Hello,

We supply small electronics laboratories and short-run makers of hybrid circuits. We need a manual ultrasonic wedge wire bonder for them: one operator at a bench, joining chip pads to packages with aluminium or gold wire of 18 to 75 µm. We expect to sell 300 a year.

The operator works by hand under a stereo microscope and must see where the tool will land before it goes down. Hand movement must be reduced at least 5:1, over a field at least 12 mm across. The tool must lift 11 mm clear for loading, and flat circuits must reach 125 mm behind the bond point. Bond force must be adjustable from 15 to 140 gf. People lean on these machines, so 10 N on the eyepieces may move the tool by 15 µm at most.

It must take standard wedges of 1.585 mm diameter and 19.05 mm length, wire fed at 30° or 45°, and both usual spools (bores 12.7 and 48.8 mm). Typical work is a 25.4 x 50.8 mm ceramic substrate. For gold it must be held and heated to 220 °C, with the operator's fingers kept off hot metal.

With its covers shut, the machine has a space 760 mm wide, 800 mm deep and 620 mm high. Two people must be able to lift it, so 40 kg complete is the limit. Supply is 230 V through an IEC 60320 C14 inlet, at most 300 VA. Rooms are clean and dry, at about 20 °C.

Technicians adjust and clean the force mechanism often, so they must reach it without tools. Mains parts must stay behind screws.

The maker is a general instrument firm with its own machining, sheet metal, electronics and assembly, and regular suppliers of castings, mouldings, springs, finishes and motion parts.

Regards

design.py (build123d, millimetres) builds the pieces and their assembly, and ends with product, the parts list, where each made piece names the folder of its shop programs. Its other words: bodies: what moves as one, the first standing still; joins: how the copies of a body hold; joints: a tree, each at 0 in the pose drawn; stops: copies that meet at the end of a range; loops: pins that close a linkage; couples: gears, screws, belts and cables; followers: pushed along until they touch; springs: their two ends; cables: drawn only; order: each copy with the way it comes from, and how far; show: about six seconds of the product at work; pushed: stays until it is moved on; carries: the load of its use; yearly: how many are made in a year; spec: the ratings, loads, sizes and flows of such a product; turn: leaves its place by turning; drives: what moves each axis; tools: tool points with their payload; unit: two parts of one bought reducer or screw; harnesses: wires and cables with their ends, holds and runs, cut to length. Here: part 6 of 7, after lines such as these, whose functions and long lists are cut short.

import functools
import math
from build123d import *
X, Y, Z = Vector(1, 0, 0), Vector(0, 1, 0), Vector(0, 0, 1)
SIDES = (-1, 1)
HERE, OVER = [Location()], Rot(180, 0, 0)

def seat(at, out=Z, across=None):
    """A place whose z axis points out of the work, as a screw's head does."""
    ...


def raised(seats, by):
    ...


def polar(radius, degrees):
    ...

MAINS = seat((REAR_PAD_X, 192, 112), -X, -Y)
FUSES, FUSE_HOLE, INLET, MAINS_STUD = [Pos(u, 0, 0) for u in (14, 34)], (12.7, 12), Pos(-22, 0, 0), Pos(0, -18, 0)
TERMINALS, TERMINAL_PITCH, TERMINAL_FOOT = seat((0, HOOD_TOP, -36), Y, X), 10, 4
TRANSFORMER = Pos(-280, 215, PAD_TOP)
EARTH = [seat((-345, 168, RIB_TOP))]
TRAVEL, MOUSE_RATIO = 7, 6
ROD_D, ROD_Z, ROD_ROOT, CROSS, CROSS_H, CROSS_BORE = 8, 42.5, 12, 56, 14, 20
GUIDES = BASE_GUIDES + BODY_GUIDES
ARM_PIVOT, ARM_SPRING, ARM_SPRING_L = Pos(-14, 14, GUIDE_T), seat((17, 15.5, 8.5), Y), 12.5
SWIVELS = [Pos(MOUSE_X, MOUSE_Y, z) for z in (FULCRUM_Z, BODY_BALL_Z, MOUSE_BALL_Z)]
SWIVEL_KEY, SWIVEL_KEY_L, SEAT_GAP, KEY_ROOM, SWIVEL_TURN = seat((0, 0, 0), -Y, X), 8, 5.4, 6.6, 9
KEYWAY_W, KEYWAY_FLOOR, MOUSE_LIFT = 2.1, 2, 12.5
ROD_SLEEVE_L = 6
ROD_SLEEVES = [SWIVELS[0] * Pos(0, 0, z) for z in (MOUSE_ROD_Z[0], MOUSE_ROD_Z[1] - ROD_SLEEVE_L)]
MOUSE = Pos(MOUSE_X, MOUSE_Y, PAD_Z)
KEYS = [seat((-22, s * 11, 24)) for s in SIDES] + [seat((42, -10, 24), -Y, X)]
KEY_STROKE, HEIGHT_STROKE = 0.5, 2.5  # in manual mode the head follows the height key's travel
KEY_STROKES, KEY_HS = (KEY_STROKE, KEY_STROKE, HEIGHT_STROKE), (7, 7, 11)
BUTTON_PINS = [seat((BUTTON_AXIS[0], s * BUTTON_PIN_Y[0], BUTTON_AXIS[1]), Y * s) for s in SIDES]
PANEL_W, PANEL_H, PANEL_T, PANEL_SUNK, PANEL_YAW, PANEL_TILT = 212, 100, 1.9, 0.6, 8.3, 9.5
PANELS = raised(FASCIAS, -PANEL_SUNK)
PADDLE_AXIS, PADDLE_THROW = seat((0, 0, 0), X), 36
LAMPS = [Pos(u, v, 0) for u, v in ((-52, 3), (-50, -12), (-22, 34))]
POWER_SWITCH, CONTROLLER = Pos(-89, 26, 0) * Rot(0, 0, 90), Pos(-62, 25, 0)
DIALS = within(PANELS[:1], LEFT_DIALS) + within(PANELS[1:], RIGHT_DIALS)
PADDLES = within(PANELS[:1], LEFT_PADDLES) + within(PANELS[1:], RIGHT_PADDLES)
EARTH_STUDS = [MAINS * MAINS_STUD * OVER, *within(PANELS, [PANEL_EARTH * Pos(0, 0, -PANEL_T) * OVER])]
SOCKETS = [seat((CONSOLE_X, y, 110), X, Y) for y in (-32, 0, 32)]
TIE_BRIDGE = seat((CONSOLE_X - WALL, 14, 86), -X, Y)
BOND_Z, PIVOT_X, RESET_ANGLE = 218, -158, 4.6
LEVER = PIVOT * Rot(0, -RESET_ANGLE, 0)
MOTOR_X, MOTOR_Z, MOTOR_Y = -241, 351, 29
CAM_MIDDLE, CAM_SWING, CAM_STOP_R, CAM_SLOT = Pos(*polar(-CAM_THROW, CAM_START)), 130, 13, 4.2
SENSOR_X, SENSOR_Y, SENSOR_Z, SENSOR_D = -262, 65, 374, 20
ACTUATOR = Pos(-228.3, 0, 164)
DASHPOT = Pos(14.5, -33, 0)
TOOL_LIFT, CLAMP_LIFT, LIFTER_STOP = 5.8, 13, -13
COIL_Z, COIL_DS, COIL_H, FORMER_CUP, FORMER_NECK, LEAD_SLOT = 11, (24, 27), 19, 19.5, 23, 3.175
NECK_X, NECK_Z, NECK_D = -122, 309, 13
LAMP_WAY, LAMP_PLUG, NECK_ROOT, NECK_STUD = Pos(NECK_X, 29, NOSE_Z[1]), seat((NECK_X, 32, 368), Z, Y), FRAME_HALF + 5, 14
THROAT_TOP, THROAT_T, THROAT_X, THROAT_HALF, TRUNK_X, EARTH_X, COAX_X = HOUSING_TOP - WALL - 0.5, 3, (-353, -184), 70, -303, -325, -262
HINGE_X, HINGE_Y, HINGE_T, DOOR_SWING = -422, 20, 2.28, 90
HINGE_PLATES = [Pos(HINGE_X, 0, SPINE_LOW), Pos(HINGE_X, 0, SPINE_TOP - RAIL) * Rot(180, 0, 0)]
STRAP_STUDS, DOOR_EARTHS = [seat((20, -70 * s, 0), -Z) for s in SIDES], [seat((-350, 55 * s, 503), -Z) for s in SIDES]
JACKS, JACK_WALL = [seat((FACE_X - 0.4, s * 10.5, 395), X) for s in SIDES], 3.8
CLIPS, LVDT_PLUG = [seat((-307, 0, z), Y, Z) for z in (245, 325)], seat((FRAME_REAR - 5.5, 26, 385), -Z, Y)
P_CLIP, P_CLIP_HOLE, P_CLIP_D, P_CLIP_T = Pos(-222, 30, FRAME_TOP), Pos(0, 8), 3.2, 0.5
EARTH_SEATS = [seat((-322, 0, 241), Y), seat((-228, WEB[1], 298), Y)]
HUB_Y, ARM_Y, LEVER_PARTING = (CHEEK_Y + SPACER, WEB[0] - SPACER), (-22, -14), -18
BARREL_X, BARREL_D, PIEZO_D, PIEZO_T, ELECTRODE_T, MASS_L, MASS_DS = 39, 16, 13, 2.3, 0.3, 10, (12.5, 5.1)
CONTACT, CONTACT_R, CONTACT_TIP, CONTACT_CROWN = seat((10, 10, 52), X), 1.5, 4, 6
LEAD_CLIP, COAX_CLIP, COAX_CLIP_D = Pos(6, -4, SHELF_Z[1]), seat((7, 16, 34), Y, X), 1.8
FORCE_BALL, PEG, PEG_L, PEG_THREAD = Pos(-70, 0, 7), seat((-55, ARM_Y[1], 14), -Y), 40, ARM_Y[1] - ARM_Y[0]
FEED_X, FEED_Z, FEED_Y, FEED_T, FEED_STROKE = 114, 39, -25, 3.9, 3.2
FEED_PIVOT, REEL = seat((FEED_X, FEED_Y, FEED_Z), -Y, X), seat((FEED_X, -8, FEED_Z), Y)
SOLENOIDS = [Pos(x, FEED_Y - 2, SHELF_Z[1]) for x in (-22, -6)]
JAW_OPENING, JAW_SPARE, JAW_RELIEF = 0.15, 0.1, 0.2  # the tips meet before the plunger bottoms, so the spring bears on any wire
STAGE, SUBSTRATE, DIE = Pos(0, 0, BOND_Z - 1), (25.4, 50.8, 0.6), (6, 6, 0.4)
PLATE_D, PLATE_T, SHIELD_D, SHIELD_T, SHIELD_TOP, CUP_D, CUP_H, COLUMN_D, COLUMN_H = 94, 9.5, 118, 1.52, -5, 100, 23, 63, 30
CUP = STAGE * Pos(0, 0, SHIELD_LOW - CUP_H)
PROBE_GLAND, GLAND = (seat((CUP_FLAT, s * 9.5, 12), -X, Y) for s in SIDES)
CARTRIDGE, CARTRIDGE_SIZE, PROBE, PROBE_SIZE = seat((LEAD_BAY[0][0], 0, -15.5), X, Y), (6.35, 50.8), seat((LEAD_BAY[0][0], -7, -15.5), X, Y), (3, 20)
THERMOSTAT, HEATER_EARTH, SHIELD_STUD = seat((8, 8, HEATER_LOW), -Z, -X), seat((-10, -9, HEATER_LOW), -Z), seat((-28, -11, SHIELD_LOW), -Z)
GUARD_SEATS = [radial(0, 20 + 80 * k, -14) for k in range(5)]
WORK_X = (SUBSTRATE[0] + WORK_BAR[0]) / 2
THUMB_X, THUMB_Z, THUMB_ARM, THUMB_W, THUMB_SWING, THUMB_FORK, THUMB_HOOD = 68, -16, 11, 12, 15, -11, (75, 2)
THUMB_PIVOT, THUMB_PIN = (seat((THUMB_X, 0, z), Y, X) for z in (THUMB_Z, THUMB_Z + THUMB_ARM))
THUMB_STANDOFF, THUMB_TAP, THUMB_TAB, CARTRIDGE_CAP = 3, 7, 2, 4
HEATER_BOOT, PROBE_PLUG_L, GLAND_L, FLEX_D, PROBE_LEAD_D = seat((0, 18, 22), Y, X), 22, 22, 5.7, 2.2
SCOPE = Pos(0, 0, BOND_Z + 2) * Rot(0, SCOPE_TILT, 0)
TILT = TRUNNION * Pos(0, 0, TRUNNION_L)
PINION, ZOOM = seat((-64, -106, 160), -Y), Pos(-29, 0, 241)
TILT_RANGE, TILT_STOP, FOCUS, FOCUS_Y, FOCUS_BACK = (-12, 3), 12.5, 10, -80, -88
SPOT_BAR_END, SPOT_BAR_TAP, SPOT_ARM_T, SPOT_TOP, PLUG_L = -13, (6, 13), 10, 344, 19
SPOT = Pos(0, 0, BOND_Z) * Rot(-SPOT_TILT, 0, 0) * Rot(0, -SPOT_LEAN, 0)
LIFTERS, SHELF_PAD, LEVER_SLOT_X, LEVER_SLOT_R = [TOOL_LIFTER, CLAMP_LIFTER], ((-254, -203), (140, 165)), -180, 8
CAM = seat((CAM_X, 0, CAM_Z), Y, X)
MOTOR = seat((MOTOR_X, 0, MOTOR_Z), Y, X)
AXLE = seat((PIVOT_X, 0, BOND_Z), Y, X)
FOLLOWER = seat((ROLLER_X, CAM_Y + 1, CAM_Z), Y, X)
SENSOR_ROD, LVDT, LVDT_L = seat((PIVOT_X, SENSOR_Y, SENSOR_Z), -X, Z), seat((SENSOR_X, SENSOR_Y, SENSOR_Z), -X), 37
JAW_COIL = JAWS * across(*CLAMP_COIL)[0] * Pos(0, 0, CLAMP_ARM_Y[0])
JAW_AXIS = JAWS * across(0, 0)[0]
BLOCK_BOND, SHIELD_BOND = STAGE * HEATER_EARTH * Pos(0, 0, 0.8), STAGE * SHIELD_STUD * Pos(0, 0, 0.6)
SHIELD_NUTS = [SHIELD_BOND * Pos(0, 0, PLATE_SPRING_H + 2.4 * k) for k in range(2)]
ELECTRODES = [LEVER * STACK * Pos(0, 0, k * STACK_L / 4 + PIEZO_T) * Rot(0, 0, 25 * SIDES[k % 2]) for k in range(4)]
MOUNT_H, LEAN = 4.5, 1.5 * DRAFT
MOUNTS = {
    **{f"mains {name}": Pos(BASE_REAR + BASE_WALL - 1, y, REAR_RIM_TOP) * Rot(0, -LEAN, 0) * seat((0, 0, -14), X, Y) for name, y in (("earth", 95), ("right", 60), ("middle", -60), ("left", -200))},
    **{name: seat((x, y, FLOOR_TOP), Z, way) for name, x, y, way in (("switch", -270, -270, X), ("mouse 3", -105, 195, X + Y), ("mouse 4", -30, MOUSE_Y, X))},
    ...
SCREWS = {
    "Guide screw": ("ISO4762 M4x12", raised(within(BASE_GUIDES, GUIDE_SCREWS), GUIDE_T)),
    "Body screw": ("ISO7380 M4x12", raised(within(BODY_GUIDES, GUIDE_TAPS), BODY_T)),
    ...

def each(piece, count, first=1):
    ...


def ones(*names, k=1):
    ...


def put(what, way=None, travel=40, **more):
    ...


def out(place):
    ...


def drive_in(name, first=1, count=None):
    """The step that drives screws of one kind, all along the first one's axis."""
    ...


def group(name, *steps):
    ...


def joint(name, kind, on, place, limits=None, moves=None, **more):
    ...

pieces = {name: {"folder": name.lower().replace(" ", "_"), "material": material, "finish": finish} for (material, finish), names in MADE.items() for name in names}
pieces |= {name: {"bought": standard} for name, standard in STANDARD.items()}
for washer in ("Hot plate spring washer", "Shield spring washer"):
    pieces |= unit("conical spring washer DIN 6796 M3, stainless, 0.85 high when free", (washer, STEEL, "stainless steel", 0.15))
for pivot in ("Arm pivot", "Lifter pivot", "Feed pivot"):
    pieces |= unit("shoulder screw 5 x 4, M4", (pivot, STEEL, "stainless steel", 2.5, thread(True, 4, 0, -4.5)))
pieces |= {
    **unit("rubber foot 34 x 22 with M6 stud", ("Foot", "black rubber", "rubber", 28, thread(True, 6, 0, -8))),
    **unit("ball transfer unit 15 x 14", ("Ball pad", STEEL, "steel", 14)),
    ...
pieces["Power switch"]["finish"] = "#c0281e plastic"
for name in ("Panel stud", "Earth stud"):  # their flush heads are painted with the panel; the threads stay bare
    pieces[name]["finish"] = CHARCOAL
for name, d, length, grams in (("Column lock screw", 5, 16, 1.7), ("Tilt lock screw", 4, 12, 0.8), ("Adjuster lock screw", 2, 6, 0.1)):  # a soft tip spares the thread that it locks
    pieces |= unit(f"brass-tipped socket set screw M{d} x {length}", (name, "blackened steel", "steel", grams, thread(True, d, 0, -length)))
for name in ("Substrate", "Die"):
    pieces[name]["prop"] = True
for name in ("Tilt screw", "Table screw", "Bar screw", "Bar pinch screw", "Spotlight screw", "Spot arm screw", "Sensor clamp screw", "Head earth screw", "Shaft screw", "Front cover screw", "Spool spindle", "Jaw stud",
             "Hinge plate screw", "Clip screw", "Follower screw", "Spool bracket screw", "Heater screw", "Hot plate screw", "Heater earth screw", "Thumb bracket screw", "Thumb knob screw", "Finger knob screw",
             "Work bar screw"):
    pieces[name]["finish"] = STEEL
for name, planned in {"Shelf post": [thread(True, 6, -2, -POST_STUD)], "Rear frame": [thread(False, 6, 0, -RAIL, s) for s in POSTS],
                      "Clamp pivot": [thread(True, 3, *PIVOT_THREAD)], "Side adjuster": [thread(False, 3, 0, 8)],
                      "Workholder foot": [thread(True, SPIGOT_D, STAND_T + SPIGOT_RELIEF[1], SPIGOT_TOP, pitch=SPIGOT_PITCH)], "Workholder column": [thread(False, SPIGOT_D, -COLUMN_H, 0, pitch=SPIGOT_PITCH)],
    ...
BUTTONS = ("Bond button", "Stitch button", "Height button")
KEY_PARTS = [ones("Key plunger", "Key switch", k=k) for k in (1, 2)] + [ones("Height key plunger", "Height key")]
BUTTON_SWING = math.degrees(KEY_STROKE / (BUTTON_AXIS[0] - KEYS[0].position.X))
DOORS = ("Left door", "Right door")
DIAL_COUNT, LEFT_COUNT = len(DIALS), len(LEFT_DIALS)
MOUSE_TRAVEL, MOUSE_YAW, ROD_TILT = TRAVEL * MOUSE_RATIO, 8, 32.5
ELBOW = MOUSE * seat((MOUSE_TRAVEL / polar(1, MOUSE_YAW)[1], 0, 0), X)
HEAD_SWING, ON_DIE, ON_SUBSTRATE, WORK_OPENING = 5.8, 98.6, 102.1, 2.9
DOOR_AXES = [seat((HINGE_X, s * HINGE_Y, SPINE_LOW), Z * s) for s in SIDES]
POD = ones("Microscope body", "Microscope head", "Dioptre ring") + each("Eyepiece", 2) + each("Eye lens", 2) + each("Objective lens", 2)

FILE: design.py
WORKHOLDER = [*ones("Workholder foot", "Workholder column", "Workholder cup", "Column lock screw", "Cable gland", "Probe gland", "Heat shield", "Shield stud", "Guard ring", "Heater block", "Cartridge heater",
                    "Cartridge cap", "Thermocouple", "Limit thermostat", "Heater earth screw", "Hot plate", "Work stop", "Thumb bracket", "Thumb pivot", "Thumb spring", "Finger knob screw", "Substrate", "Die"),
              *ones("Earth washer", "Heater washer", "Heater spring washer", k=5), *ones("Shield washer", "Shield spring washer"), "Thumb knob-2", *each("Shield nut", 7), *each("Guard spacer", 5), *each("Guard ring screw", 5),
              *(c for name in ("standoff", "washer", "spring washer", "screw") for c in each(f"Heater {name}", 4)), *(c for name in ("washer", "spring washer", "screw") for c in each(f"Hot plate {name}", 3)),
              *(c for name in ("Cup screw", "Heater set screw", "Thumb standoff", "Thumb bracket screw", "Work bar screw") for c in each(name, 2))]


def mounts(*names):
    return [f"Tie mount-{k + 1}" for k, name in enumerate(MOUNTS) if name.startswith(names)]


def bearing(k):
    return ones("Bearing outer ring", "Bearing inner ring", k=k)


BACK_MOUNTS = mounts("generator", "secondary", "right panel", "trunk", "earth", "riser")


def swivel_seats(k):
    return each("Swivel seat", 2, 2 * k - 1)


def swivel_steps(k, ball, way):
    inner, outer = swivel_seats(k)[::round(way.Z)]
    return [put(what, way, 100) for what in (inner, ball, outer)]


def guide_steps(k):
    up = out(GUIDES[k - 1])
    return group(f"guide {k}", put(f"Guide block-{k}"), drive_in("Spring guide screw", k, 1), put(f"Roller spring-{k}", -out(GUIDES[k - 1] * ARM_SPRING), 9),
                 put(f"Roller arm-{k}", path=[list(out(GUIDES[k - 1] * ARM_SPRING) * -2), list(up * 20)]),
                 put(f"Arm pivot-{k}", up), put(each("Vee roller", 2, 2 * k - 1), up), drive_in("Roller screw", 2 * k - 1, 2))


def earth_steps(k):
    back = out(EARTH_STUDS[k - 1])
    return put(f"Earth stud-{k}", -back), *(put(copy, back) for copy in (f"Earth washer-{k + 1}", *each("Earth nut", 2, 2 * k - 1)))


def panel_steps(k):
    face, dials = out(PANELS[k]), ((LEFT_COUNT, 1), (1, DIAL_COUNT))[k]
    extras = [put(ones("Temperature controller", "Controller window"), face, 70)] if k else [put("Power switch", face), put(each("Indicator", 3), -face)]
    return group(f"panel {k + 1}", put(("Left panel", "Right panel")[k]), put(each("Panel stud", 4, 4 * k + 1), face), *earth_steps(k + 2),
                 *[put(ones("Paddle switch", "Paddle", k=3 * k + n), face) for n in (1, 2, 3)], *extras,
                 *[put(ones("Potentiometer", "Potentiometer shaft", k=n), -face) for n in range(dials[1], sum(dials))], put(each("Potentiometer nut", *dials), face),
                 *[put(ones("Dial knob", "Dial skirt", "Dial cap", k=n), face) for n in range(dials[1], sum(dials))])


def workholder_steps():
    ways = [out(s) for s in GUARD_SEATS]
    return (group("heater", put("Hot plate"), put("Work slide", -Z), put("Heater block", -Z), put(each("Hot plate washer", 3), -Z), put(each("Hot plate spring washer", 3), -Z), drive_in("Hot plate screw"),
                  put(ones("Work stop", "Work jaw"), Z), drive_in("Work bar screw"),
                  put(ones("Cartridge heater", "Cartridge cap", "Thermocouple"), X, 110), drive_in("Heater set screw"), put(["Limit thermostat-1", "Earth washer-5"], -Z),
                  put("Heater washer-5", -Z), put("Heater spring washer-5", -Z), drive_in("Heater earth screw")),
            group("thumb lever", put("Thumb lever"), put("Thumb pin", Y), put("Thumb knob", Z), drive_in("Thumb knob screw")),
            group("thumb", put("Thumb bracket"), put("Thumb knob-2", -Z), drive_in("Finger knob screw"), put("Thumb spring", Z), put("@thumb lever", Z), put("Thumb pivot", Y)),
            group("cup", put("Workholder column"), put("Workholder cup", Z), drive_in("Cup screw"), put(ones("Cable gland", "Probe gland"), -X)),
            group("workholder", put("Heat shield"), put("Shield stud", Z), *[put(copy, -Z) for copy in ("Shield washer", "Shield spring washer", *each("Shield nut", 2, 6))], put(each("Thumb standoff", 2), X), put("@thumb", X),
                  *[drive_in("Thumb bracket screw", k, 1) for k in (1, 2)], put("Guard ring", -Z), put(each("Guard spacer", 5), Z),
                  *[step for k, way in enumerate(ways, 1) for step in (drive_in("Guard ring screw", k, 1), put(f"Shield nut-{k}", -way, 10))],
                  put(each("Heater standoff", 4), Z), put("@heater", Z), put("@cup", -Z), put(each("Heater washer", 4), -Z), put(each("Heater spring washer", 4), -Z), drive_in("Heater screw"),
                  put("Workholder foot", -Z), drive_in("Column lock screw"), put("Substrate", Z), put("Die", Z)))


# Wiring
def end(on, by, place, **more):
    """Wires leave along the place's z axis; its pins stand along x."""
    return {"on": on if on[-1].isdigit() else on + "-1", "by": by, "at": list(place.position), "out": list(out(place)), "row": list(Plane(place).x_dir), **more}


def behind(place, depth, u=0, v=0):
    return place * Pos(u, v, -depth) * OVER


def ring(on, d, place, way):
    return end(on, f"ring M{d}", seat(place.position, way, out(place)))


def plug(board, number, **more):
    return {"board": f"{board} board-1", "ref": f"J{number}", **more}


def fork(at, along):
    return {"at": list(Vector(at)), "along": list(along)}


def hold(place, height, **how):
    return fork((place * Pos(0, 0, height)).position, Plane(place).x_dir) | how


def tie(mount, d, **more):
    return hold(MOUNTS[mount], MOUNT_H + d / 2, tie=mounts(mount)[0], **more)


def clip(k):
    return hold(CLIPS[k - 1], 7, by=f"Cable clip-{k}")


def p_clip(copy, place, d=P_CLIP_D):
    return hold(place, P_CLIP_T + d / 2, by=copy)


def wires(size, amps, *rows):
    """Each row is net, from, to and colour."""
    return [[net, a, b, f"{size} {colour}", amps] for net, a, b, colour in map(str.split, rows)]

def straight(a, b, nets, size, amps):
    return wires(size, amps, *(f"{net} {a}.{k + 1} {b}.{k + 1} {COLOURS[k]}" for k, net in enumerate(nets.split())))


def cable(kind, d, a, b, nets, amps, colours=None):
    return {"kind": kind, "d": d, "from": a, "to": b, "cores": [[net, str(k + 1), str(k + 1), (colours or COLOURS)[k], amps] for k, net in enumerate(nets.split())]}


def chain(net, colour, *pins):
    return wires("AWG26", 0.01, *(f"{net} {a} {b} {colour}" for a, b in zip(pins, pins[1:])))


def harness(name, ends, holds, runs, after="Frame bolt-1", **more):
    return {"name": name, "after": after, "ends": ends, "holds": holds, "runs": runs, **more}


def dial_end(k):
    return end(f"Potentiometer-{k}", "solder", behind(DIALS[k - 1], 25), pitch=5)


def paddle_end(k):
    return end(f"Paddle switch-{k}", "solder", behind(PADDLES[k - 1] * Rot(0, 0, 90), 20, -2.35), pitch=4.7)


def mains_harness():
    ends = {name: end("Mains inlet", "spade 4.8", behind(MAINS * INLET, 17, u, v)) for name, u, v in (("l", -7, -2), ("pe", 0, 2), ("n", 7, -2))}
    ends |= {f"fuse{k + 1}": end(f"Fuse holder-{k + 1}", "spade 4.8", behind(MAINS * fuse, 29), pitch=7) for k, fuse in enumerate(FUSES)}
    ends |= {"block": end("Terminal block", "ferrule", MAINS * TERMINALS * seat((0, 10, 6), Y, X), pitch=TERMINAL_PITCH),
             "stud": ring("Earth stud", 4, EARTH_STUDS[0], -Y), "base": ring("Earth screw", 4, EARTH[0], -Y),
             "switch": end("Power switch", "spade 4.8", behind(PANELS[0] * POWER_SWITCH, 11.5), pitch=7),
             "relay": end("Temperature controller", "ferrule", behind(PANELS[1] * CONTROLLER, 70, 15, -7), pitch=5),
             "heater": end("Workholder socket", "solder", behind(SOCKETS[1], 12), pins={str(k + 1): list((SOCKETS[1] * Pos(*polar(4.75, -90 * k), -12)).position) for k in range(3)})}
    ends |= {f"panel{k}": ring(f"Earth stud-{k + 1}", 4, EARTH_STUDS[k], Plane(PANELS[k - 1]).y_dir) for k in (1, 2)} | {"star": ring("Earth stud", 4, EARTH_STUDS[0] * Pos(0, 0, 4), Y)}
    holds = {"inlet": fork((-292, 214, 112), Y), "fuses": fork((-285, 180, 115), Y), "right": fork((-280, 135, 115), Y), "t1": tie("mains right", 5), "t2": tie("mains middle", 5), "t3": tie("mains left", 5),
             "t4": tie("switch", 5), "t5": hold(TIE_BRIDGE, MOUNT_H + 3, tie="Console front-1"), "left": fork((-195, -280, 115), Z)}
    runs = [*([name, 51, "inlet"] for name in ("l", "pe", "n")), ["inlet", 37, "fuses", 47, "right"], ["fuse1", 45, "fuses"], ["fuse2", 52, "fuses"], ["block", 51, "fuses"],
            ["stud", 125, [-345, 140, 95], "right"], ["base", 120, [-335, 145, 75], "right"], ["relay", 65, "right"], ["panel2", 140, "right"], ["star", 115, [-335, 240, 92], "inlet"],
            {"via": ["heater", 58, [-181, -10, 97], "t5"], "cover": "shrink"}, {"via": ["t5", 190, [-172, 56, 88], "right"], "cover": "sleeve"},
            {"via": ["right", 125, [-335, 95, 80], "t1", 125, "t2", 145, "t3", 145, [-335, -262, 55], "t4", 120, "left"], "cover": "sleeve"}, ["switch", 65, "left"], ["panel1", 65, "left"]]
    return harness("Mains", ends, holds, runs, "Console screw-1", wires=wires(
        "0.75 mm2", 1.1, "L l.1 fuse1.1 brown", "L_FUSED fuse1.2 switch.1 brown", "L_ON switch.2 block.1 black", "L_ON block.1 fuse2.1 black", "L_HEAT fuse2.2 relay.1 brown", "HEATER relay.2 heater.1 black",
        "N n.1 block.3 blue", "N block.3 heater.3 blue", *(f"PE {a} {b} green-yellow" for a, b in (("pe.1", "stud.1"), ("stud.1", "block.4"), ("block.4", "base.1"), ("base.1", "heater.2"), ("star.1", "panel1.1"), ("star.1", "panel2.1")))))


def panel_harness(k):
    """A spine behind the panel, with a breakout at each column of controls."""
    spine = {f"b{n}": PANELS[k] * Pos(u, -11, -55) for n, u in enumerate(((76, 40, 4, -32, -68), (83, -5))[k])}
    dials, paddles = (range(1, LEFT_COUNT + 1), [DIAL_COUNT])[k], range(3 * k + 1, 3 * k + 4)
    ends = {f"dial{n}": dial_end(n) for n in dials} | {f"switch{n}": paddle_end(n) for n in paddles}
    ends |= {f"lamp{n + 1}": end(f"Indicator-{n + 1}", "solder", behind(PANELS[0] * lamp, PANEL_T + 5), pitch=2.5) for n, lamp in enumerate(LAMPS) if not k}
    nearest = {name: min((math.dist(e["at"], s.position), b) for b, s in spine.items()) for name, e in ends.items()}
    runs = [[name, 5 * round(gap / 4.3), b] for name, (gap, b) in nearest.items()] + [[a, round(math.dist(spine[a].position, spine[b].position)) + 1, b] for a, b in zip(spine, list(spine)[1:])]
    holds = {name: hold(place, 0) for name, place in spine.items()}
    if k:
        ends |= {"j6": plug("Logic", 6), "j8": plug("Logic", 8), "accessory": end("Accessory socket", "solder", behind(SOCKETS[2], 12), pitch=4.5),
                 "controller": end("Temperature controller", "ferrule", behind(PANELS[1] * CONTROLLER, 70, -5, -7), pitch=5)}
        holds |= {"right": fork((-255, 100, 135), Y), "t": tie("right panel", 5, after="Frame bolt-1"), "left": fork((-228, -85, 100), Y)}
        runs += [["b1", 120, [-240, 160, 125], "right", 120, [-290, 58, 128], "t", 135, [-285, -60, 120], "left"], ["controller", 50, "right"], {"via": ["accessory", 125, [-182, 58, 114], "right"], "cover": "shrink"}, ["j6", 60, "left"], ["j8", 50, "left"]]
        return harness("Right panel", ends, holds, runs, "Console screw-1", wires=[
            *wires("AWG26", 0.01, "+5V j6.1 dial11.3 red", "TEAR_DIAL j6.2 dial11.2 white", *(f"SW_{name} j6.{n - 1} switch{n}.1 {COLOURS[n]}" for n, name in zip(paddles, ("SETUP", "LEVEL", "MODE")))),
            *chain("GND", "black", "j6.6", *(f"switch{n}.2" for n in paddles), "dial11.1"),
            *wires("AWG24", 0.5, "AUX24 j8.1 controller.1 orange", "GND j8.2 controller.2 black", "AUX24 j8.3 accessory.1 orange", "GND j8.4 accessory.2 black")])
    loop = (3, 2, 1, 5, 6, 7, 8, 9, 10, 4)
    return harness("Left panel", ends | {"j4": plug("Logic", 4), "j5": plug("Logic", 5)}, holds, runs + [["j4", 75, "b1"], ["j5", 80, "b3"]], wires=[
        *wires("AWG26", 0.01, *(f"DIAL{n} j4.{n + 1} dial{n}.2 {COLOURS[n - 1]}" for n in dials), *(f"SW_{name} j5.{n + 3} switch{n}.1 {COLOURS[n + 2]}" for n, name in zip(paddles, ("LIGHT", "CLAMP", "TEST"))),
               *(f"{name}_LAMP j5.{n} lamp{n}.1 {COLOURS[n - 1]}" for n, name in enumerate(("FIRST", "SECOND", "TUNED"), 1))),
        *chain("+5V", "red", "j4.1", *(f"dial{n}.3" for n in loop)), *chain("GND", "black", "j4.12", *(f"dial{n}.1" for n in loop)),
        *chain("GND", "black", "j5.7", "lamp2.2", "lamp1.2", "lamp3.2", "switch3.2", "switch2.2", "switch1.2")])


def mouse_harness():
    """The lead is drawn through the rod on the bench, where a rubber sleeve is slid into each end, and is tied down before the deck goes on.
    Its contacts are latched into their housing once the sole is on the rod."""
    ends = {"j7": plug("Logic", 7, fitted_in_place=True, after="Logic board-1"), "plug": end("Mouse sole", "PicoBlade 5", MOUSE_PLUG, fitted_in_place=True, after="@mouse sole")}
    holds = {name: hold(ROD_SLEEVES[k] * seat((0, 0, ROD_SLEEVE_L / 2), X, Z), 0, by=f"Rod sleeve-{k + 1}", after=f"Rod sleeve-{k + 1}") for k, name in enumerate(("foot", "head"))}
    holds |= {"sole": tie("sole", 2, after="@mouse sole"), **{f"t{k}": tie(f"mouse {k}", 3, after="@fulcrum") for k in range(1, 5)}}
    runs = [{"via": ["j7", 160, [-135, -104, 62], "t1", 145, [-123, -30, 60], [-123, 30, 60], "t2", 155, [-125, 102, 61], [-134, 150, 45], "t3", 90, [-60, 220, 43], "t4"], "cover": "sleeve"},
            ["t4", 47, "foot", 80.5, "head", 73, [12, 221, 132], [30, 220, 110], "sole", 40, "plug"]]
    return harness("Mouse", ends, holds, runs, "Mouse rod-1", wires=wires("AWG30 silicone", 0.01, *(f"{net} j7.{k} plug.{k} {colour}" for k, (net, colour) in enumerate(MOUSE_NETS.items(), 1))))


def keys_harness():
    ends = {f"key{k + 1}": end(KEY_PARTS[k][1], "solder", MOUSE * key * seat((6, 0, 1), way, Y), pitch=pitch) for k, (key, way, pitch) in enumerate(zip(KEYS, (Z, Z, X), (4, 4, 2.5)))}
    ends |= {"plug": end("Mouse sole", "PicoBlade 5", MOUSE_PLUG * OVER, mates="Mouse.plug", after="@mouse sole")}
    runs = [["plug", 26, "keys"], ["key1", 45, "keys"], ["key2", 22, "keys"], ["keys", 85, [35, 240, 102], [60, 228, 104], "key3"]]
    links = (("KEY_BOND", "plug.1 key1.1"), ("KEY_STITCH", "plug.2 key2.1"), ("KEY_HEIGHT", "plug.3 key3.2"), ("GND", "plug.4 key2.2"), ("GND", "key2.2 key1.2"), ("GND", "key1.2 key3.3"), ("+5V", "plug.5 key3.1"))
    return harness("Mouse keys", ends, {"keys": hold(MOUSE * Pos(0, 19), 22)}, runs, "Height key-1", wires=wires("AWG30 silicone", 0.01, *(f"{net} {pins} {MOUSE_NETS[net]}" for net, pins in links)))


def head_harness():
    ends = {"j9": plug("Logic", 9), "j2": plug("Logic", 2), "j12": plug("Logic", 12), "driver": plug("Driver", 1), "lvdt": end("Head frame", "Mini-Fit 2x3", LVDT_PLUG),
            "lamp": end("Head frame", "JST SM 2", LAMP_PLUG)}
    ends |= {f"jack{k + 1}": end(f"Lamp jack-{k + 1}", "solder", seat((jack * Pos(0, 0, -JACK_WALL - 7.6)).position, Z, Y), pitch=4) for k, jack in enumerate(JACKS)}
    holds = {"boards": fork((-315, -92, 108), Z), "t": tie("trunk", 9), "c1": clip(1), "c2": clip(2), "top": fork((-322, 22, 402), Z), "c3": p_clip("P-clip-1", P_CLIP), "front": fork((-117, 30, 404), Y)}
    runs = [["j9", 80, "boards"], ["j2", 60, "boards"], ["j12", 145, "boards"], {"via": ["boards", 125, [-315, -30, 132], "t", 95, [TRUNK_X, 19, 200], "c1", 85, "c2", 85, "top"], "cover": "ties"},
            ["lvdt", 57, "c2"], ["driver", 149, [-330, -52, 450], [-347, -24, 444], [-343, 14, 436], "top"], ["top", 115, [-285, 22, 422], "c3", 120, [-190, 42, 413], [-135, 42, 413], "front"],
            ["jack1", 47, "front"], ["jack2", 24, "front"], ["lamp", 27, "front"]]
    cables = [cable("9x0.14 grey cable", 5.2, "j9", "driver", "+12V GND FORCE TAIL TEAR CLAMP TOUCH GND +12V", 0.7), cable("5x0.08 screened cable", 4, "j12", "lvdt", LVDT_NETS, 0.02)]
    return harness("Head", ends, holds, runs, cables=cables, wires=[
        *wires("AWG22", 2.5, "AREA j2.1 lamp.1 yellow", "AC0 j2.3 jack2.2 black", "AC0 jack2.2 lamp.2 black"),
        *wires("AWG22", 0.9, "SPOT j2.2 jack2.1 green", "SPOT jack2.1 jack1.1 green", "AC0 jack2.2 jack1.2 black")])


def lever_harness():
    ends = {"j2": plug("Driver", 2), "j3": plug("Driver", 3), "contact": end("Contact pin", "solder", behind(LEVER * CONTACT, 12)), "clamp": end("Clamp solenoid", "lead", behind(JAW_COIL, 29), pitch=1),
            "finger": ring("Finger screw-2", 3, SCREWS["Finger screw"][1][1], Y), "coil": end("Force coil", "lead", ACTUATOR * seat((0.5 - COIL_DS[1] / 2, 0, COIL_Z + COIL_H), Z, Y), pitch=1)}
    ends |= {name: end(f"Feed solenoid-{k + 1}", "lead", LEVER * SOLENOIDS[k] * seat((0, 6.5, 14), Y, X), pitch=1.2) for k, name in enumerate(("tail", "tear"))}
    holds = {"board": fork((-250, -48, 440), Z), "top": tie("frame top", 4), "web": tie("web", 4), "coil tie": tie("coil", 2), "link": tie("link", 1),
             "post": p_clip("P-clip-2", LEVER * LEAD_CLIP), **{f"arm{k}": hold(LEVER * Pos(x, LEVER_PARTING), 37.5, tie="Bond lever-1") for k, x in enumerate((28, 95, 135))}}
    runs = [["j2", 28, "board"], ["j3", 45, "board"], ["board", 45, "top", 135, [-203, -52, 402], [-195, -25, 382], "web", 95, [-178, -2, 310], "post"], ["web", 145, [-225, 10, 312], [-262, 12, 280], "coil tie", 65, "coil"],
            ["web", 150, [-212, 14, 290], [-212, 25, 262], [-205, 50, 255], "link", 75, [-160, 68, 258], "finger"], ["tail", 41, "post"], ["tear", 28, "post"], ["contact", 26, "post"],
            ["post", 55, [-147, -8, 277], [-144, -16, 262], "arm0", 68, "arm1", 50, [-47, -18, 275], "arm2", 80, [-12, -30, 274], [-12, -50, 255], "clamp"]]
    return harness("Bond lever", ends, holds, runs, "Bracket screw-1", wires=[
        *wires("AWG28 silicone", 0.25, *(row for k, name in enumerate(("tail", "tear", "clamp")) for row in (f"FEED j2.{2 * k + 1} {name}.1 red", f"{name.upper()}_COIL j2.{2 * k + 2} {name}.2 {COLOURS[k + 2]}")),
               "FEED j3.1 coil.1 red", "FORCE_COIL j3.2 coil.2 white"), *wires("AWG28 silicone", 0.01, "CONTACT j2.7 contact.1 violet", "GND j2.8 finger.1 grey")])


def transducer_harness():
    ends = {f"e{k + 1}": end(f"Electrode-{k + 1}", "solder", tab * seat((7.5, 0, ELECTRODE_T / 2), X, Y)) for k, tab in enumerate(ELECTRODES)}
    ends |= {"j2": plug("Generator", 2, by="SMA", after="Frame bolt-1"), "strip": {"on": "Bond lever-1", "by": "strip", **hold(LEVER * Pos(BARREL_X, 17), 34)}}
    holds = {"low": tie("coax", 2), "rib": tie("rib", 2), "post": p_clip("Coax clip-1", LEVER * COAX_CLIP, COAX_CLIP_D)}
    runs = [["j2", 130, [-248, 50, 125], "low", 105, [-262, 52, 222], "rib", 100, [-212, 25, 245], [-185, 14, 240], "post", 34, "strip"], *([f"e{k}", (36, 40)[k % 2] + k, "strip"] for k in range(1, 5))]
    return harness("Transducer", ends, holds, runs, "Bracket screw-1", cables=[cable("coax RG178", 1.8, "j2", "strip", "SONICS GND", 0.35)],
                   wires=wires("AWG30 silicone", 0.2, "SONICS strip.1 e1.1 red", "GND strip.2 e2.1 black", "SONICS strip.1 e3.1 red", "GND strip.2 e4.1 black"))


def door_harness(k):
    """The strap that drains static charge from a door's dissipative paint."""
    stud = HINGE_PLATES[1] * STRAP_STUDS[k] * Pos(0, 0, HINGE_T)
    return harness(f"{DOORS[k]} earth", {"plate": ring(f"Strap stud-{k + 1}", 3, stud, -Y * SIDES[k]), "door": ring(f"Door earth screw-{k + 1}", 3, DOOR_EARTHS[k], (-X - Y * SIDES[k]).normalized())}, {},
                   [["plate", 85, [-392, 28 * SIDES[k], 495], "door"]], f"@{DOORS[k]}", wires=wires("0.5 mm2 flex", 0, "PE plate.1 door.1 green-yellow"))


def workholder_harnesses():
    """The hot end is welded and crimped, not soldered. The silicone flex ends in crimped splices just inside its gland; nickel wires in mica and glass braid, good for 450 C, go on from there.
    Mains flex and thermocouple lead have a gland each, and are long enough to turn the holder half round either way."""
    ends = {"mains": end("Workholder socket", "M17 4", SOCKETS[1] * HEATER_BOOT, drawn="Heater plug-1", keyed="a key in the shroud"),
            "meter": end("Thermocouple socket", "mould", SOCKETS[0] * Pos(0, 0, PROBE_PLUG_L), drawn="Thermocouple plug-1", pitch=1),
            "heater": end("Cartridge cap", "lead", STAGE * CARTRIDGE * Pos(0, 0, 1 + CARTRIDGE_CAP), pitch=2.5), "probe": end("Thermocouple", "lead", STAGE * PROBE * Pos(0, 0, 1), pitch=1),
            "limit": end("Limit thermostat", "weld", STAGE * THERMOSTAT * seat((11, 0, 8.25), X, Y), pitch=6),
            "block": ring("Heater earth screw", 4, BLOCK_BOND, X), "shield": ring("Shield stud", 3, SHIELD_NUTS[1], Y),
            "splices": {"on": "Workholder cup-1", "by": "splice", "body": "table y", **hold(CUP * GLAND * seat((0, 0, -11), X, Z), 0, after="@cup")}}
    ends |= {name: ends[name] | {"after": "Heater plug-1", "fitted_in_place": True} for name in ("mains", "meter")}
    probe = {name: ends.pop(name) for name in ("probe", "meter")}
    flex_grip, probe_grip = ({"gland": hold(CUP * place * seat((0, 0, 17), X, Z), 0, by=copy, after="@cup")} for place, copy in ((GLAND, "Cable gland-1"), (PROBE_GLAND, "Probe gland-1")))
    holds = {"front": hold(CUP * Pos(20, -3), 10), "rear": hold(CUP * Pos(-22, 8), 11), **flex_grip}
    runs = [["heater", 41, [36, 0, 188], "front"], ["block", 30, [12, -10, 186], "front"], ["front", 46, "rear"], ["limit", 22, "rear"], ["shield", 45, [-22, 2, 186], [-10, 0, 180], "rear"],
            ["rear", 14, "splices", 28, "gland", 570, [-103, -22, 176], [-85, -80, 160], [-35, -140, 125], [-40, -200, 110], [-90, -185, 120], [-110, -110, 150], [-132, -38, 168], "mains"]]
    cores = {"HEATER": "brown", "PE": "green-yellow", "N": "blue"}
    return (harness("Workholder", ends, holds, runs, "@heater", cables=[cable("3x0.75 silicone cable", FLEX_D, "mains", "splices", " ".join(cores), 0.7, list(cores.values()))],
                    wires=wires("0.5 mm2 mica", 0.7, "HEATER splices.1 limit.1 brown", "LIMITED limit.2 heater.1 black", "N splices.3 heater.2 blue",
                                "PE splices.2 shield.1 green-yellow", "PE shield.1 block.1 green-yellow")),
            harness("Workholder probe", probe, probe_grip, [["probe", 130, [36, -10, 188], [10, -14, 175], "gland", 540, [-88, -30, 174], [-65, -85, 152], [-15, -140, 112], [-20, -215, 95], [-85, -200, 95], [-112, -110, 100],
                                                             [-120, -48, 108], "meter"]], "@heater",
                    cables=[cable("2x0.14 PTFE thermocouple cable", PROBE_LEAD_D, "meter", "probe", "CHROMEL ALUMEL", 0, ("green", "white"))]))


MOUSE_PLUG, MOUSE_NETS = MOUSE * seat((12, 35, 8), X, Y), {"KEY_BOND": "white", "KEY_STITCH": "orange", "KEY_HEIGHT": "yellow", "GND": "black", "+5V": "red"}
LVDT_NETS = "PRIMARY GND HALF_A MIDDLE HALF_B"
COLOURS = "white red orange yellow green pink violet grey turquoise black".split()  # brown and blue are kept for the mains

# Supply             Source                                     Current
# 230 V AC           inlet, fuse T2A, power switch              1.1 A
# 12 V AC            transformer, fuse T2A                      1.7 A
# 6 V AC             transformer, fuse T1.25A                   0.85 A
# +24 V              2 x 18 V winding, fuses T3.15A, rectifier  2 A
# +12 V              step-down converter on the logic board     1.5 A
# +5 V               regulator on the logic board               0.1 A
#
# Load or sensor     Drive or input                                       Harness
# transformer        terminal block                                       Mains, Primary, Secondary
# heater 150 W       second fuse T1A, controller's relay, limit switch    Mains, Workholder
# thermocouple       temperature controller                               Thermocouple, Workholder probe
# controller, jack   +24 V through a PTC fuse, logic J8                   Right panel
# motor, tachometer  bridge limited to 1 A, logic J11                     Motor
# LVDT               logic J12                                            Head, Height sensor
# force coil         current source, 0.055 to 0.67 A, driver J3           Head, Bond lever
# tail and tear      current sources to 0.21 A, driver J2                 Head, Bond lever
# clamp solenoid     22 V kick, then 0.1 A to hold, driver J2             Head, Bond lever
# touchdown contact  driver J2                                            Head, Bond lever
# generator          +24 V through a PTC fuse, logic J10                  Generator
# transducer 2.5 W   generator J2                                         Transducer
# lamp, spotlight    two-pole light relay, logic J2                       Head, Area lamp, Spotlight
# dials, switches    logic J4, J5 and J6                                  Left panel, Right panel
# mouse keys         logic J7                                             Mouse, Mouse keys
harnesses = [
    mains_harness(),
    harness("Primary", {"coil": end("Transformer", "lead", TRANSFORMER * Rot(0, 0, 135) * seat((56, 0, 30), X, Y), pitch=2.5),
                        "block": end("Terminal block", "ferrule", MAINS * TERMINALS * seat((-TERMINAL_PITCH / 2, -10, 6), -Y, X), pitch=TERMINAL_PITCH)}, {"t": tie("primary", 5)},
            [["coil", 125, [-342, 272, 100], "t", 55, [-366, 210, 150], "block"]],
            wires=wires("0.5 mm2", 1, "L_ON coil.1 block.1 brown", "LINK coil.2 block.2 violet", "LINK coil.3 block.2 grey", "N coil.4 block.3 blue")),
    harness("Secondary", {"coil": end("Transformer", "lead", TRANSFORMER * seat((0, -56, 36), -Y, X), pitch=2.5), "j1": plug("Logic", 1)}, {"t": tie("secondary", 6)},
            [{"via": ["coil", 140, [-292, 90, 98], "t", 133, "j1"], "cover": "ties"}], wires=straight("coil", "j1", "AC18A GND AC18B AC0 AC6 AC12", "AWG20", 2.5)),
    harness("Generator", {"j10": plug("Logic", 10), "j1": plug("Generator", 1)}, {"t": tie("generator", 5)}, [["j10", 125, [-280, -56, 80], "t", 80, "j1"]],
            cables=[cable("8x0.14 grey cable", 4.9, "j10", "j1", "GEN24>+24V GND POWER SONIC RANGE LOCKED CURRENT GND", 0.3)]),
    panel_harness(0), panel_harness(1),
    harness("Thermocouple", {"socket": end("Thermocouple socket", "weld", behind(SOCKETS[0], 13), pitch=8), "controller": end("Temperature controller", "screw", behind(PANELS[1] * CONTROLLER, 70, -15, -7), pitch=5)},
            {"t": tie("thermocouple", 2)}, [{"via": ["socket", 92, [-177, -15, 126], "t", 145, [-190, 68, 140], [-248, 100, 152], "controller"], "cover": "twisted"}], "Console screw-1",
            wires=wires("AWG26 PTFE", 0, "CHROMEL socket.1 controller.1 green", "ALUMEL socket.2 controller.2 white")),
    mouse_harness(), keys_harness(), head_harness(),
    harness("Height sensor", {"lvdt": end("LVDT", "lead", seat((SENSOR_X, SENSOR_Y - 8, SENSOR_Z), X, Z), pitch=1.1), "plug": end("Head frame", "Mini-Fit 2x3", LVDT_PLUG * OVER, mates="Head.lvdt")},
            {"t": hold(Pos(SENSOR_X - 2, SENSOR_Y, SENSOR_Z), 13.6, tie="LVDT-1")}, [["lvdt", 21, "t", 105, [-271, 62, 408], [-280, 50, 432], "plug"]],
            wires=straight("plug", "lvdt", LVDT_NETS, "AWG26", 0.02)),
    harness("Area lamp", {"neck": end("Gooseneck", "lead", seat((NECK_X, NECK_ROOT - NECK_STUD, NECK_Z), -Y, X), pitch=1.5), "plug": end("Head frame", "JST SM 2", LAMP_PLUG * OVER, mates="Head.lamp", fitted_in_place=True)}, {},
            [["neck", 55, list(LAMP_WAY.position), "plug"]], "@lamp", wires=wires("AWG24 PTFE", 1.7, "AREA plug.1 neck.1 yellow", "AC0 plug.2 neck.2 black")),
    harness("Head earth", {"base": ring("Earth screw", 4, raised(EARTH, 0.8)[0], Y), "spine": ring("Head earth screw-1", 5, raised(EARTH_SEATS, 1.2)[0], -X)}, {"wall": tie("mains earth", 2), "t": tie("earth", 2)},
            [["base", 115, [-348, 165, 65], "wall", 145, [-345, 65, 95], "t", 115, [EARTH_X, 24, 193], [-340, 18, 225], "spine"]], wires=wires("0.75 mm2", 0, "PE base.1 spine.1 green-yellow")),
    harness("Motor", {"j11": plug("Logic", 11), "motor": end("Height motor", "lead", seat((MOTOR_X - 13, MOTOR_Y - 88, MOTOR_Z), -X, Y))},
            {"high": tie("motor high", 4), "low": tie("motor low", 4), "riser": tie("riser", 4), "foot": tie("riser foot", 4)},
            [["j11", 150, "foot", 90, [-302, -21, 128], "riser", 110, [TRUNK_X, -21, 195], "low", 52, "high", 118, [-300, -54, 349], "motor"]],
            cables=[cable("4x0.14 cable", 3.8, "j11", "motor", "MOTOR_A MOTOR_B TACHO_A TACHO_B", 0.4)]),
    lever_harness(), transducer_harness(), door_harness(0), door_harness(1), *workholder_harnesses(),
    harness("Spotlight", {"lamp": end("Spotlight", "lead", SPOT * Pos(0, 0, SPOT_TOP)), "plug": end("Lamp jack-2", "jack", JACKS[1] * Pos(0, 0, PLUG_L), drawn="Spotlight plug-1")}, {},
            [["lamp", 270, [-27, 117, 560], [-46, 100, 530], [-46, 80, 470], [-45, 52, 415], [-60, 20, 396], "plug"]], "Spotlight plug-1", cables=[cable("2x0.14 cable", 2.8, "lamp", "plug", "SPOT AC0", 0.85)]),
]

product = {
    "name": "Manual ultrasonic wedge wire bonder",
    "yearly": 300,
    "pieces": pieces,
    "bodies": {
        "frame": ["Base-1"],
        "table x": ["Cross block-1", *each("Guide rod", 4)],
        "table y": [*ones("Manipulator body", "Pedestal", "Table"), "Travel stop-2", *swivel_seats(2), *each("Glide disc", 3), *each("Pedestal screw", 2), *each("Table screw", 2), *each("Body screw", 4), *WORKHOLDER,
                    *each("Vee roller", 4, 5), *each("Roller screw", 4, 5), *(c for k in (3, 4) for c in ones("Guide block", "Roller arm", "Arm pivot", "Roller spring", "Spring guide screw", k=k))],  # the sprung roller arms give a little
        "thumb lever": ones("Thumb lever", "Thumb pin", "Thumb knob", "Thumb knob screw"),
        "work clamp": ["Work slide-1", "Work jaw-1", "Work bar screw-3"],
        "mouse rod": [*ones("Mouse rod", "Keyed ball", "Swivel key"), *each("Rod sleeve", 2)],
        "table ball": ["Swivel ball-1"],
        "mouse ball": ones("Keyed ball", "Swivel key", k=2),
        "mouse": ["Mouse sole-1", "Mouse shell-1", "Button stop-1", *each("Button pin", 2), *swivel_seats(3), *mounts("sole"), *(case for _, case in KEY_PARTS), *each("Mouse magnet", 6)],
        **{name.lower(): [f"{name}-1"] for name in BUTTONS},
        **{f"key {k}": [plunger] for k, (plunger, _) in enumerate(KEY_PARTS, 1)},
        **{f"dial {k}": ones("Potentiometer shaft", "Dial knob", "Dial skirt", "Dial cap", k=k) for k in range(1, DIAL_COUNT + 1)},
        **{f"paddle {k + 1}": [f"Paddle-{k + 1}"] for k in range(len(PADDLES))},
        "motor": ["Height motor shaft-1", "Motor pulley-1", "Pulley set screw-2"],
        "cam": [*ones("Height cam", "Cam shaft", "Cam pulley", "Cam screw", "Pulley set screw", "Spacer"), *each("Bearing inner ring", 2)],
        "link": [*ones("Height link", "Link finger", "Levelling screw", "Levelling nut", "Follower inner ring", "Follower screw"), *each("Finger screw", 2), "Link pin-1", "Spring post-2", *each("Bearing outer ring", 2, 5)],
        "follower": ["Follower outer ring-1"],
        "sensor": ones("Sensor rod", "Sensor yoke", "Yoke nut", "LVDT core"),
        "head": [*ones("Bond lever", "Lever peg", "Force ball", "Weight rod", "Rod nut", "Coax clip", "Contact bush", "Contact pin", "Horn", "Horn barrel", "Rear mass", "Preload screw", "Wedge", "Wedge screw", "Spool cone", "Spool spindle", "Drag washer",
                       "Spool ring", "Hub liner", "Preload spring", "Feed pivot", "Feed spring", "Clamp bush", "Stack sleeve"), *each("Bearing outer ring", 2, 3), *each("Counterweight", 2), *each("Piezo ring", 4), *each("Electrode", 4), *each("Horn clamp screw", 2),
                 *each("Drag nut", 2), *each("Feed solenoid", 2), "P-clip-2", *each("Clip screw", 2, 2)],  # with a half-inch spool on it, the cone turns against its drag washer
        "force coil": ["Coil former-1", "Force coil-1"],
        "dashpot": ["Dashpot piston-1"],
        "tail": ["Feed plunger-1"],
        "tear": ["Feed plunger-2"],
        "feed": ["Feed lever-1", "Feed pin-1"],
        "clamp": [*ones("Clamp arm", "Clamp pivot", "Pivot spring", "Side adjuster", "Adjuster lock screw", "Clamp pin", "Fixed jaw", "Clamp solenoid", "Jaw stud", "Jaw spring"), *each("Force nut", 2)],
        "jaw": ones("Moving jaw", "Clamp plunger", "Plunger nut"),
        "tool lifter": ["Tool lifter-1", "Lifter grip-1"],
        "clamp lifter": ["Clamp lifter-1", "Lifter pin-1", "Lifter grip-2"],
        **{name.lower(): [f"{name}-1", *ones("Door magnet", "Name plate", "Door insert", "Door earth screw", k=k + 1)] for k, name in enumerate(DOORS)},
        "tilt": ones("Focus block", "Focus knuckle"),
        "focus": ["Focus slide-1", *POD],
        "focus knob": ones("Focus knob", "Focus knob cap"),
        "zoom": ["Zoom knob-1"],
    },
    "joins": [[copy, host, how] for how, host, guests in (
        ("press", "Base-1", ["Travel stop-1", *each("Frame dowel", 2)]),
        ("glue", "Base-1", each("Ball pad", 3) + mounts("mains", "switch", "mouse")),
        ("glue", "Console front-1", mounts("thermocouple")),
        ("glue", "Mains plate-1", mounts("primary")),
        ("glue", "Fulcrum bridge-1", swivel_seats(1)),
        ("press", "Cross block-1", each("Guide rod", 4)),
        ("press", "Manipulator body-1", ["Travel stop-2"]),
        ("glue", "Manipulator body-1", [*swivel_seats(2), *each("Glide disc", 3)]),
        ("press", "Mouse rod-1", each("Rod sleeve", 2)),
        ("glue", "Mouse shell-1", [*each("Mouse magnet", 3, 4), *each("Button pin", 2), "Button stop-1"]),
        ("glue", "Mouse sole-1", [*swivel_seats(3), *mounts("sole"), *(case for _, case in KEY_PARTS), *each("Mouse magnet", 3)]),
        *(("magnet", f"Mouse magnet-{k}", [f"Mouse magnet-{k + 3}"]) for k in (1, 2, 3)),
        ("glue", "Deck-1", ["Mouse pad-1", "Slot plug-1"]),
        ("press", "Deck-1", each("Insert", 8)),
        ("press", "Console front-1", each("Insert", 4, 9)),
        ("press", "Front cover-1", each("Insert", 4, 13)),
        ("press", "Left panel-1", [*each("Panel stud", 4), "Earth stud-2"]),
        ("press", "Right panel-1", [*each("Panel stud", 4, 5), "Earth stud-3"]),
        ("snap", "Left panel-1", [*each("Paddle switch", 3), "Power switch-1"]),
        ("snap", "Right panel-1", [*each("Paddle switch", 3, 4), "Temperature controller-1"]),
        ("glue", "Left panel-1", each("Indicator", 3)),
        ("snap", "Console front-1", ones("Thermocouple socket", "Accessory socket")),
        ("snap", "Mains plate-1", ["Mains inlet-1", *each("Fuse holder", 2)]),
        ("press", "Mains plate-1", ["Earth stud-1", *each("Clinch nut", 2)]),
        ("snap", "Front cover-1", each("Lamp jack", 2)),
        ("press", "Lamp jack-2", ["Spotlight plug-1"]),  # plugs are held by their sockets' contact springs
        *(("press", f"Potentiometer shaft-{k}", [f"Dial knob-{k}"]) for k in range(1, DIAL_COUNT + 1)),  # each knob's own collet grips its shaft
        ("press", "Head frame-1", [*each("Bearing outer ring", 2), "Spring post-1", "Cam stop-1", *each("Lifter stop", 2)]),
        ("glue", "Rear frame-1", each("Cable clip", 2) + mounts("motor")),
        ("glue", "Head frame-1", [*BACK_MOUNTS, *mounts("web", "coil", "coax", "frame top", "link", "rib")]),
        ("press", "Height link-1", [*each("Bearing outer ring", 2, 5), "Link pin-1", "Spring post-2"]),
        ("clamp", "Sensor clamp-1", ["LVDT-1"]),
        ("press", "Tool lifter-1", ["Lifter grip-1"]),
        ("press", "Clamp lifter-1", ["Lifter pin-1", "Lifter grip-2"]),
        ("glue", "Force magnet-1", ["Magnet pot-1", "Pole piece-1"]),
        ("press", "Magnet pot-1", ["Coil guide-1"]),
        ("glue", "Coil former-1", ["Force coil-1"]),
        ("press", "Bond lever-1", ["Bearing outer ring-4", *ones("Contact bush", "Clamp bush")]),
        ("glue", "Bond lever-1", ones("Force ball", "Hub liner")),
        ("glue", "Cam shaft-1", each("Bearing inner ring", 2)),
        ("press", "Contact bush-1", ["Contact pin-1"]),
        ("weld", "Horn-1", ["Horn barrel-1"]),
        ("clamp", "Bond lever-1", ["Horn barrel-1"]),
        ("press", "Clamp arm-1", ["Clamp pivot-1", "Clamp pin-1"]),
        ("press", "Feed lever-1", ["Feed pin-1"]),
        *(("glue", f"{name}-1", ones("Door magnet", "Name plate", k=k + 1)) for k, name in enumerate(DOORS)),
        *(("press", f"{name}-1", [f"Door insert-{k + 1}"]) for k, name in enumerate(DOORS)),
        ("press", "Upper hinge plate-1", each("Strap stud", 2)),
        ("glue", "Spool seat-1", ["Feed tube-1"]),
        ("rests", "Spool seat-1", ["Wire spool-1"]),
        ("rests", "Wire spool-1", ["Spool cap-1"]),
        ("rests", "Spool bracket-1", ["Spool sleeve-1"]),
        ("rests", "Spool sleeve-1", ["Spool cover-1"]),
        ("clamp", "Microscope bar-1", ["Trunnion-1"]),
        ("press", "Trunnion-1", ["Tilt stop-1", "Trunnion pin-1"]),
        ("rests", "Focus slide-1", ["Microscope body-1"]),
        ("rests", "Table-1", ["Workholder foot-1"]),  # it is slid 70 any way by hand; its height is set by turning the foot, 5 down and 1 up, and locked
        ("press", "Heat shield-1", ["Shield stud-1"]),
        ("press", "Thumb bracket-1", ["Thumb pivot-1"]),
        ("press", "Thumb lever-1", ["Thumb pin-1"]),
        ("rests", "Hot plate-1", ["Substrate-1"]),
        ("glue", "Substrate-1", ["Die-1"]),
        ("press", "Workholder socket-1", ["Heater plug-1"]),  # these two are plugged in and come out by hand
        ("press", "Thermocouple socket-1", ["Thermocouple plug-1"]),
    ) for copy in guests],
    "joints": [
        joint("table x", "slide", "frame", seat((0, 0, ROD_Z), X), [-TRAVEL, TRAVEL]),
        joint("table y", "slide", "table x", seat((0, 0, ROD_Z), Y), [-TRAVEL, TRAVEL]),
        joint("thumb lever", "hinge", "table y", STAGE * THUMB_PIVOT, [0, THUMB_SWING]),
        joint("work clamp", "slide", "table y", STAGE * seat((WORK_X, 0, -PLATE_T / 2), X), [0, WORK_OPENING]),
        joint("mouse rod", "ball", "frame", SWIVELS[0], {"tilt": [-ROD_TILT, ROD_TILT], "lean": [-ROD_TILT, ROD_TILT], "turn": [-SWIVEL_TURN, SWIVEL_TURN]}),
        joint("table ball", "slide", "mouse rod", SWIVELS[1], [0, 2.2]),
        joint("mouse ball", "slide", "mouse rod", SWIVELS[2], [0, MOUSE_LIFT]),
        joint("mouse", "turn-slide", "frame", ELBOW, {"slide": [-MOUSE_TRAVEL, MOUSE_TRAVEL], "turn": [-MOUSE_YAW, MOUSE_YAW]}, about=[0, 0, 1], lifts_off=True),  # it glides any way on its pad, in a circle of 84

        *[joint(name.lower(), "hinge", "mouse", MOUSE * seat(pin.position + out(pin) * 6, -Y), [0, BUTTON_SWING]) for name, pin in zip(BUTTONS, BUTTON_PINS)],
        joint("height button", "slide", "mouse", MOUSE * KEYS[2], [-HEIGHT_STROKE, 0]),
        *[joint(f"key {k + 1}", "slide", "mouse", MOUSE * key, [-KEY_STROKES[k], 0], holds_by=KEY_PARTS[k]) for k, key in enumerate(KEYS)],
        *[joint(f"dial {k + 1}", "hinge", "frame", dial, [-150, 150], holds_by=ones("Potentiometer shaft", "Potentiometer", k=k + 1)) for k, dial in enumerate(DIALS)],
        *[joint(f"paddle {k + 1}", "hinge", "frame", paddle * PADDLE_AXIS, [0, PADDLE_THROW], holds_by=ones("Paddle", "Paddle switch", k=k + 1)) for k, paddle in enumerate(PADDLES)],
        joint("cam", "hinge", "frame", CAM, [0, CAM_SWING]),
        joint("motor", "hinge", "frame", MOTOR),
        joint("link", "hinge", "frame", AXLE, [0, HEAD_SWING]),
        joint("follower", "hinge", "link", FOLLOWER),
        joint("sensor", "slide", "frame", SENSOR_ROD * OVER, [0, 16]),
        joint("head", "hinge", "frame", AXLE, [0, HEAD_SWING]),
        joint("force coil", "slide", "frame", ACTUATOR, [0, 7.2]),
        joint("dashpot", "slide", "frame", ACTUATOR * DASHPOT, [0, 6]),
        joint("tail", "slide", "head", LEVER * SOLENOIDS[0] * OVER, [0, FEED_STROKE]),  # its regulated current, against the feed spring, sets the tail: 0.6 at a stroke of 1.2
        joint("tear", "slide", "head", LEVER * SOLENOIDS[1] * OVER, [0, FEED_STROKE]),
        joint("feed", "hinge", "head", LEVER * FEED_PIVOT, [0, 2.3]),
        joint("clamp", "hinge", "head", JAW_AXIS, [0, 6.3]),
        joint("jaw", "slide", "clamp", JAW_COIL, [0, JAW_OPENING]),
        *[joint(name.lower(), "hinge", "frame", LIFTERS[k], [0, lift], holds_by=[f"Lifter wave washer-{k + 1}", f"{name}-1"]) for k, (name, lift) in enumerate((("Tool lifter", TOOL_LIFT), ("Clamp lifter", CLAMP_LIFT)))],
        *[joint(name.lower(), "hinge", "frame", DOOR_AXES[k], [0, DOOR_SWING], lifts_off=True) for k, name in enumerate(DOORS)],
        joint("tilt", "hinge", "frame", TILT * OVER, list(TILT_RANGE), holds_by=["Tilt washer-1", "Focus knuckle-1"]),
        joint("focus", "slide", "tilt", SCOPE * Pos(-56, FOCUS_Y, 150), [-FOCUS, FOCUS], holds_by=["Focus slide-1", "Focus block-1"]),
        joint("focus knob", "hinge", "tilt", SCOPE * PINION),
        joint("zoom", "hinge", "focus", SCOPE * ZOOM, [-135, 135], holds_by=["Zoom knob-1", "Microscope head-1"]),
    ],
    "stops": [
        *[{"joint": name, "at": s * TRAVEL, "between": ["Cross block-1", f"Travel stop-{k + 1}"]} for k, name in enumerate(("table x", "table y")) for s in SIDES],
        *[{"joint": name.lower(), "at": at, "between": [f"{name}-1", f"Lifter stop-{k + 1}"]} for k, (name, lift) in enumerate((("Tool lifter", TOOL_LIFT), ("Clamp lifter", CLAMP_LIFT))) for at in (0, lift)],
        *[{"joint": name.lower(), "at": 0, "between": [f"Door magnet-{k + 1}", "Catch bracket-1"]} for k, name in enumerate(DOORS)],
        *[{"joint": name.lower(), "at": DOOR_SWING, "between": [f"{name}-1", "Hinge plate-1"]} for name in DOORS],
        *[{"joint": "tilt", "at": at, "between": ["Focus knuckle-1", "Tilt stop-1"]} for at in TILT_RANGE],
        *[{"joint": "cam", "at": at, "between": ["Height cam-1", "Cam stop-1"]} for at in (0, CAM_SWING)],
        {"joint": "thumb lever", "at": THUMB_SWING, "between": ["Thumb lever-1", "Thumb bracket-1"]},
        {"joint": "jaw", "at": 0, "between": ["Moving jaw-1", "Fixed jaw-1"]},
    ],
    "loops": [
        {"between": ["table ball", "table y"], "type": "ball", "at": list(SWIVELS[1].position)},
        {"between": ["mouse ball", "mouse"], "type": "ball", "at": list(SWIVELS[2].position)},
    ],
    "couples": [
        {"follows": "motor", "drive": "cam", "between": ["Motor pulley-1", "Cam pulley-1"], "belt": "Belt-1"},  # the second belt shares the load
        {"follows": "clamp", "drive": "feed", "ratio": 2.63, "between": ["Clamp pin-1", "Feed lever-1"]},  # this and the next three are pins in yokes, at their mean ratios
        {"follows": "sensor", "drive": "link", "ratio": math.radians(SENSOR_Z - BOND_Z), "between": ["Sensor yoke-1", "Link pin-1"]},
        {"follows": "dashpot", "drive": "head", "ratio": math.radians(PIVOT_X - (LEVER * PEG).position.X), "between": ["Dashpot piston-1", "Lever peg-1"]},
        {"follows": "work clamp", "drive": "thumb lever", "ratio": math.radians(THUMB_ARM), "between": ["Work slide-1", "Thumb pin-1"]},
        {"follows": "focus knob", "drive": "focus", "ratio": 9, "between": ["Focus knob-1", "Focus slide-1"], "unit": True},
    ],
    "followers": [
        *[{"joint": name.lower(), "between": [f"{name}-1", plunger], "toward": 1} for name, (plunger, _) in zip(BUTTONS[:2], KEY_PARTS)],
        {"joint": "key 3", "between": ["Height key plunger-1", "Height button-1"], "pushed": True},  # each key's own spring brings its button back
        {"joint": "link", "between": ["Follower outer ring-1", "Height cam-1"], "toward": -1},
        {"joint": "head", "between": ["Contact pin-1", "Levelling screw-1"], "toward": 1},  # the work under the wedge, or the tool lifter on the peg, stops it sooner and opens the contact
        {"joint": "force coil", "between": ["Coil former-1", "Force ball-1"], "toward": 1},
        {"joint": "feed", "between": ["Feed lever-1", "Feed plunger-1", "Feed plunger-2", "Lifter pin-1"], "toward": -1},
    ],
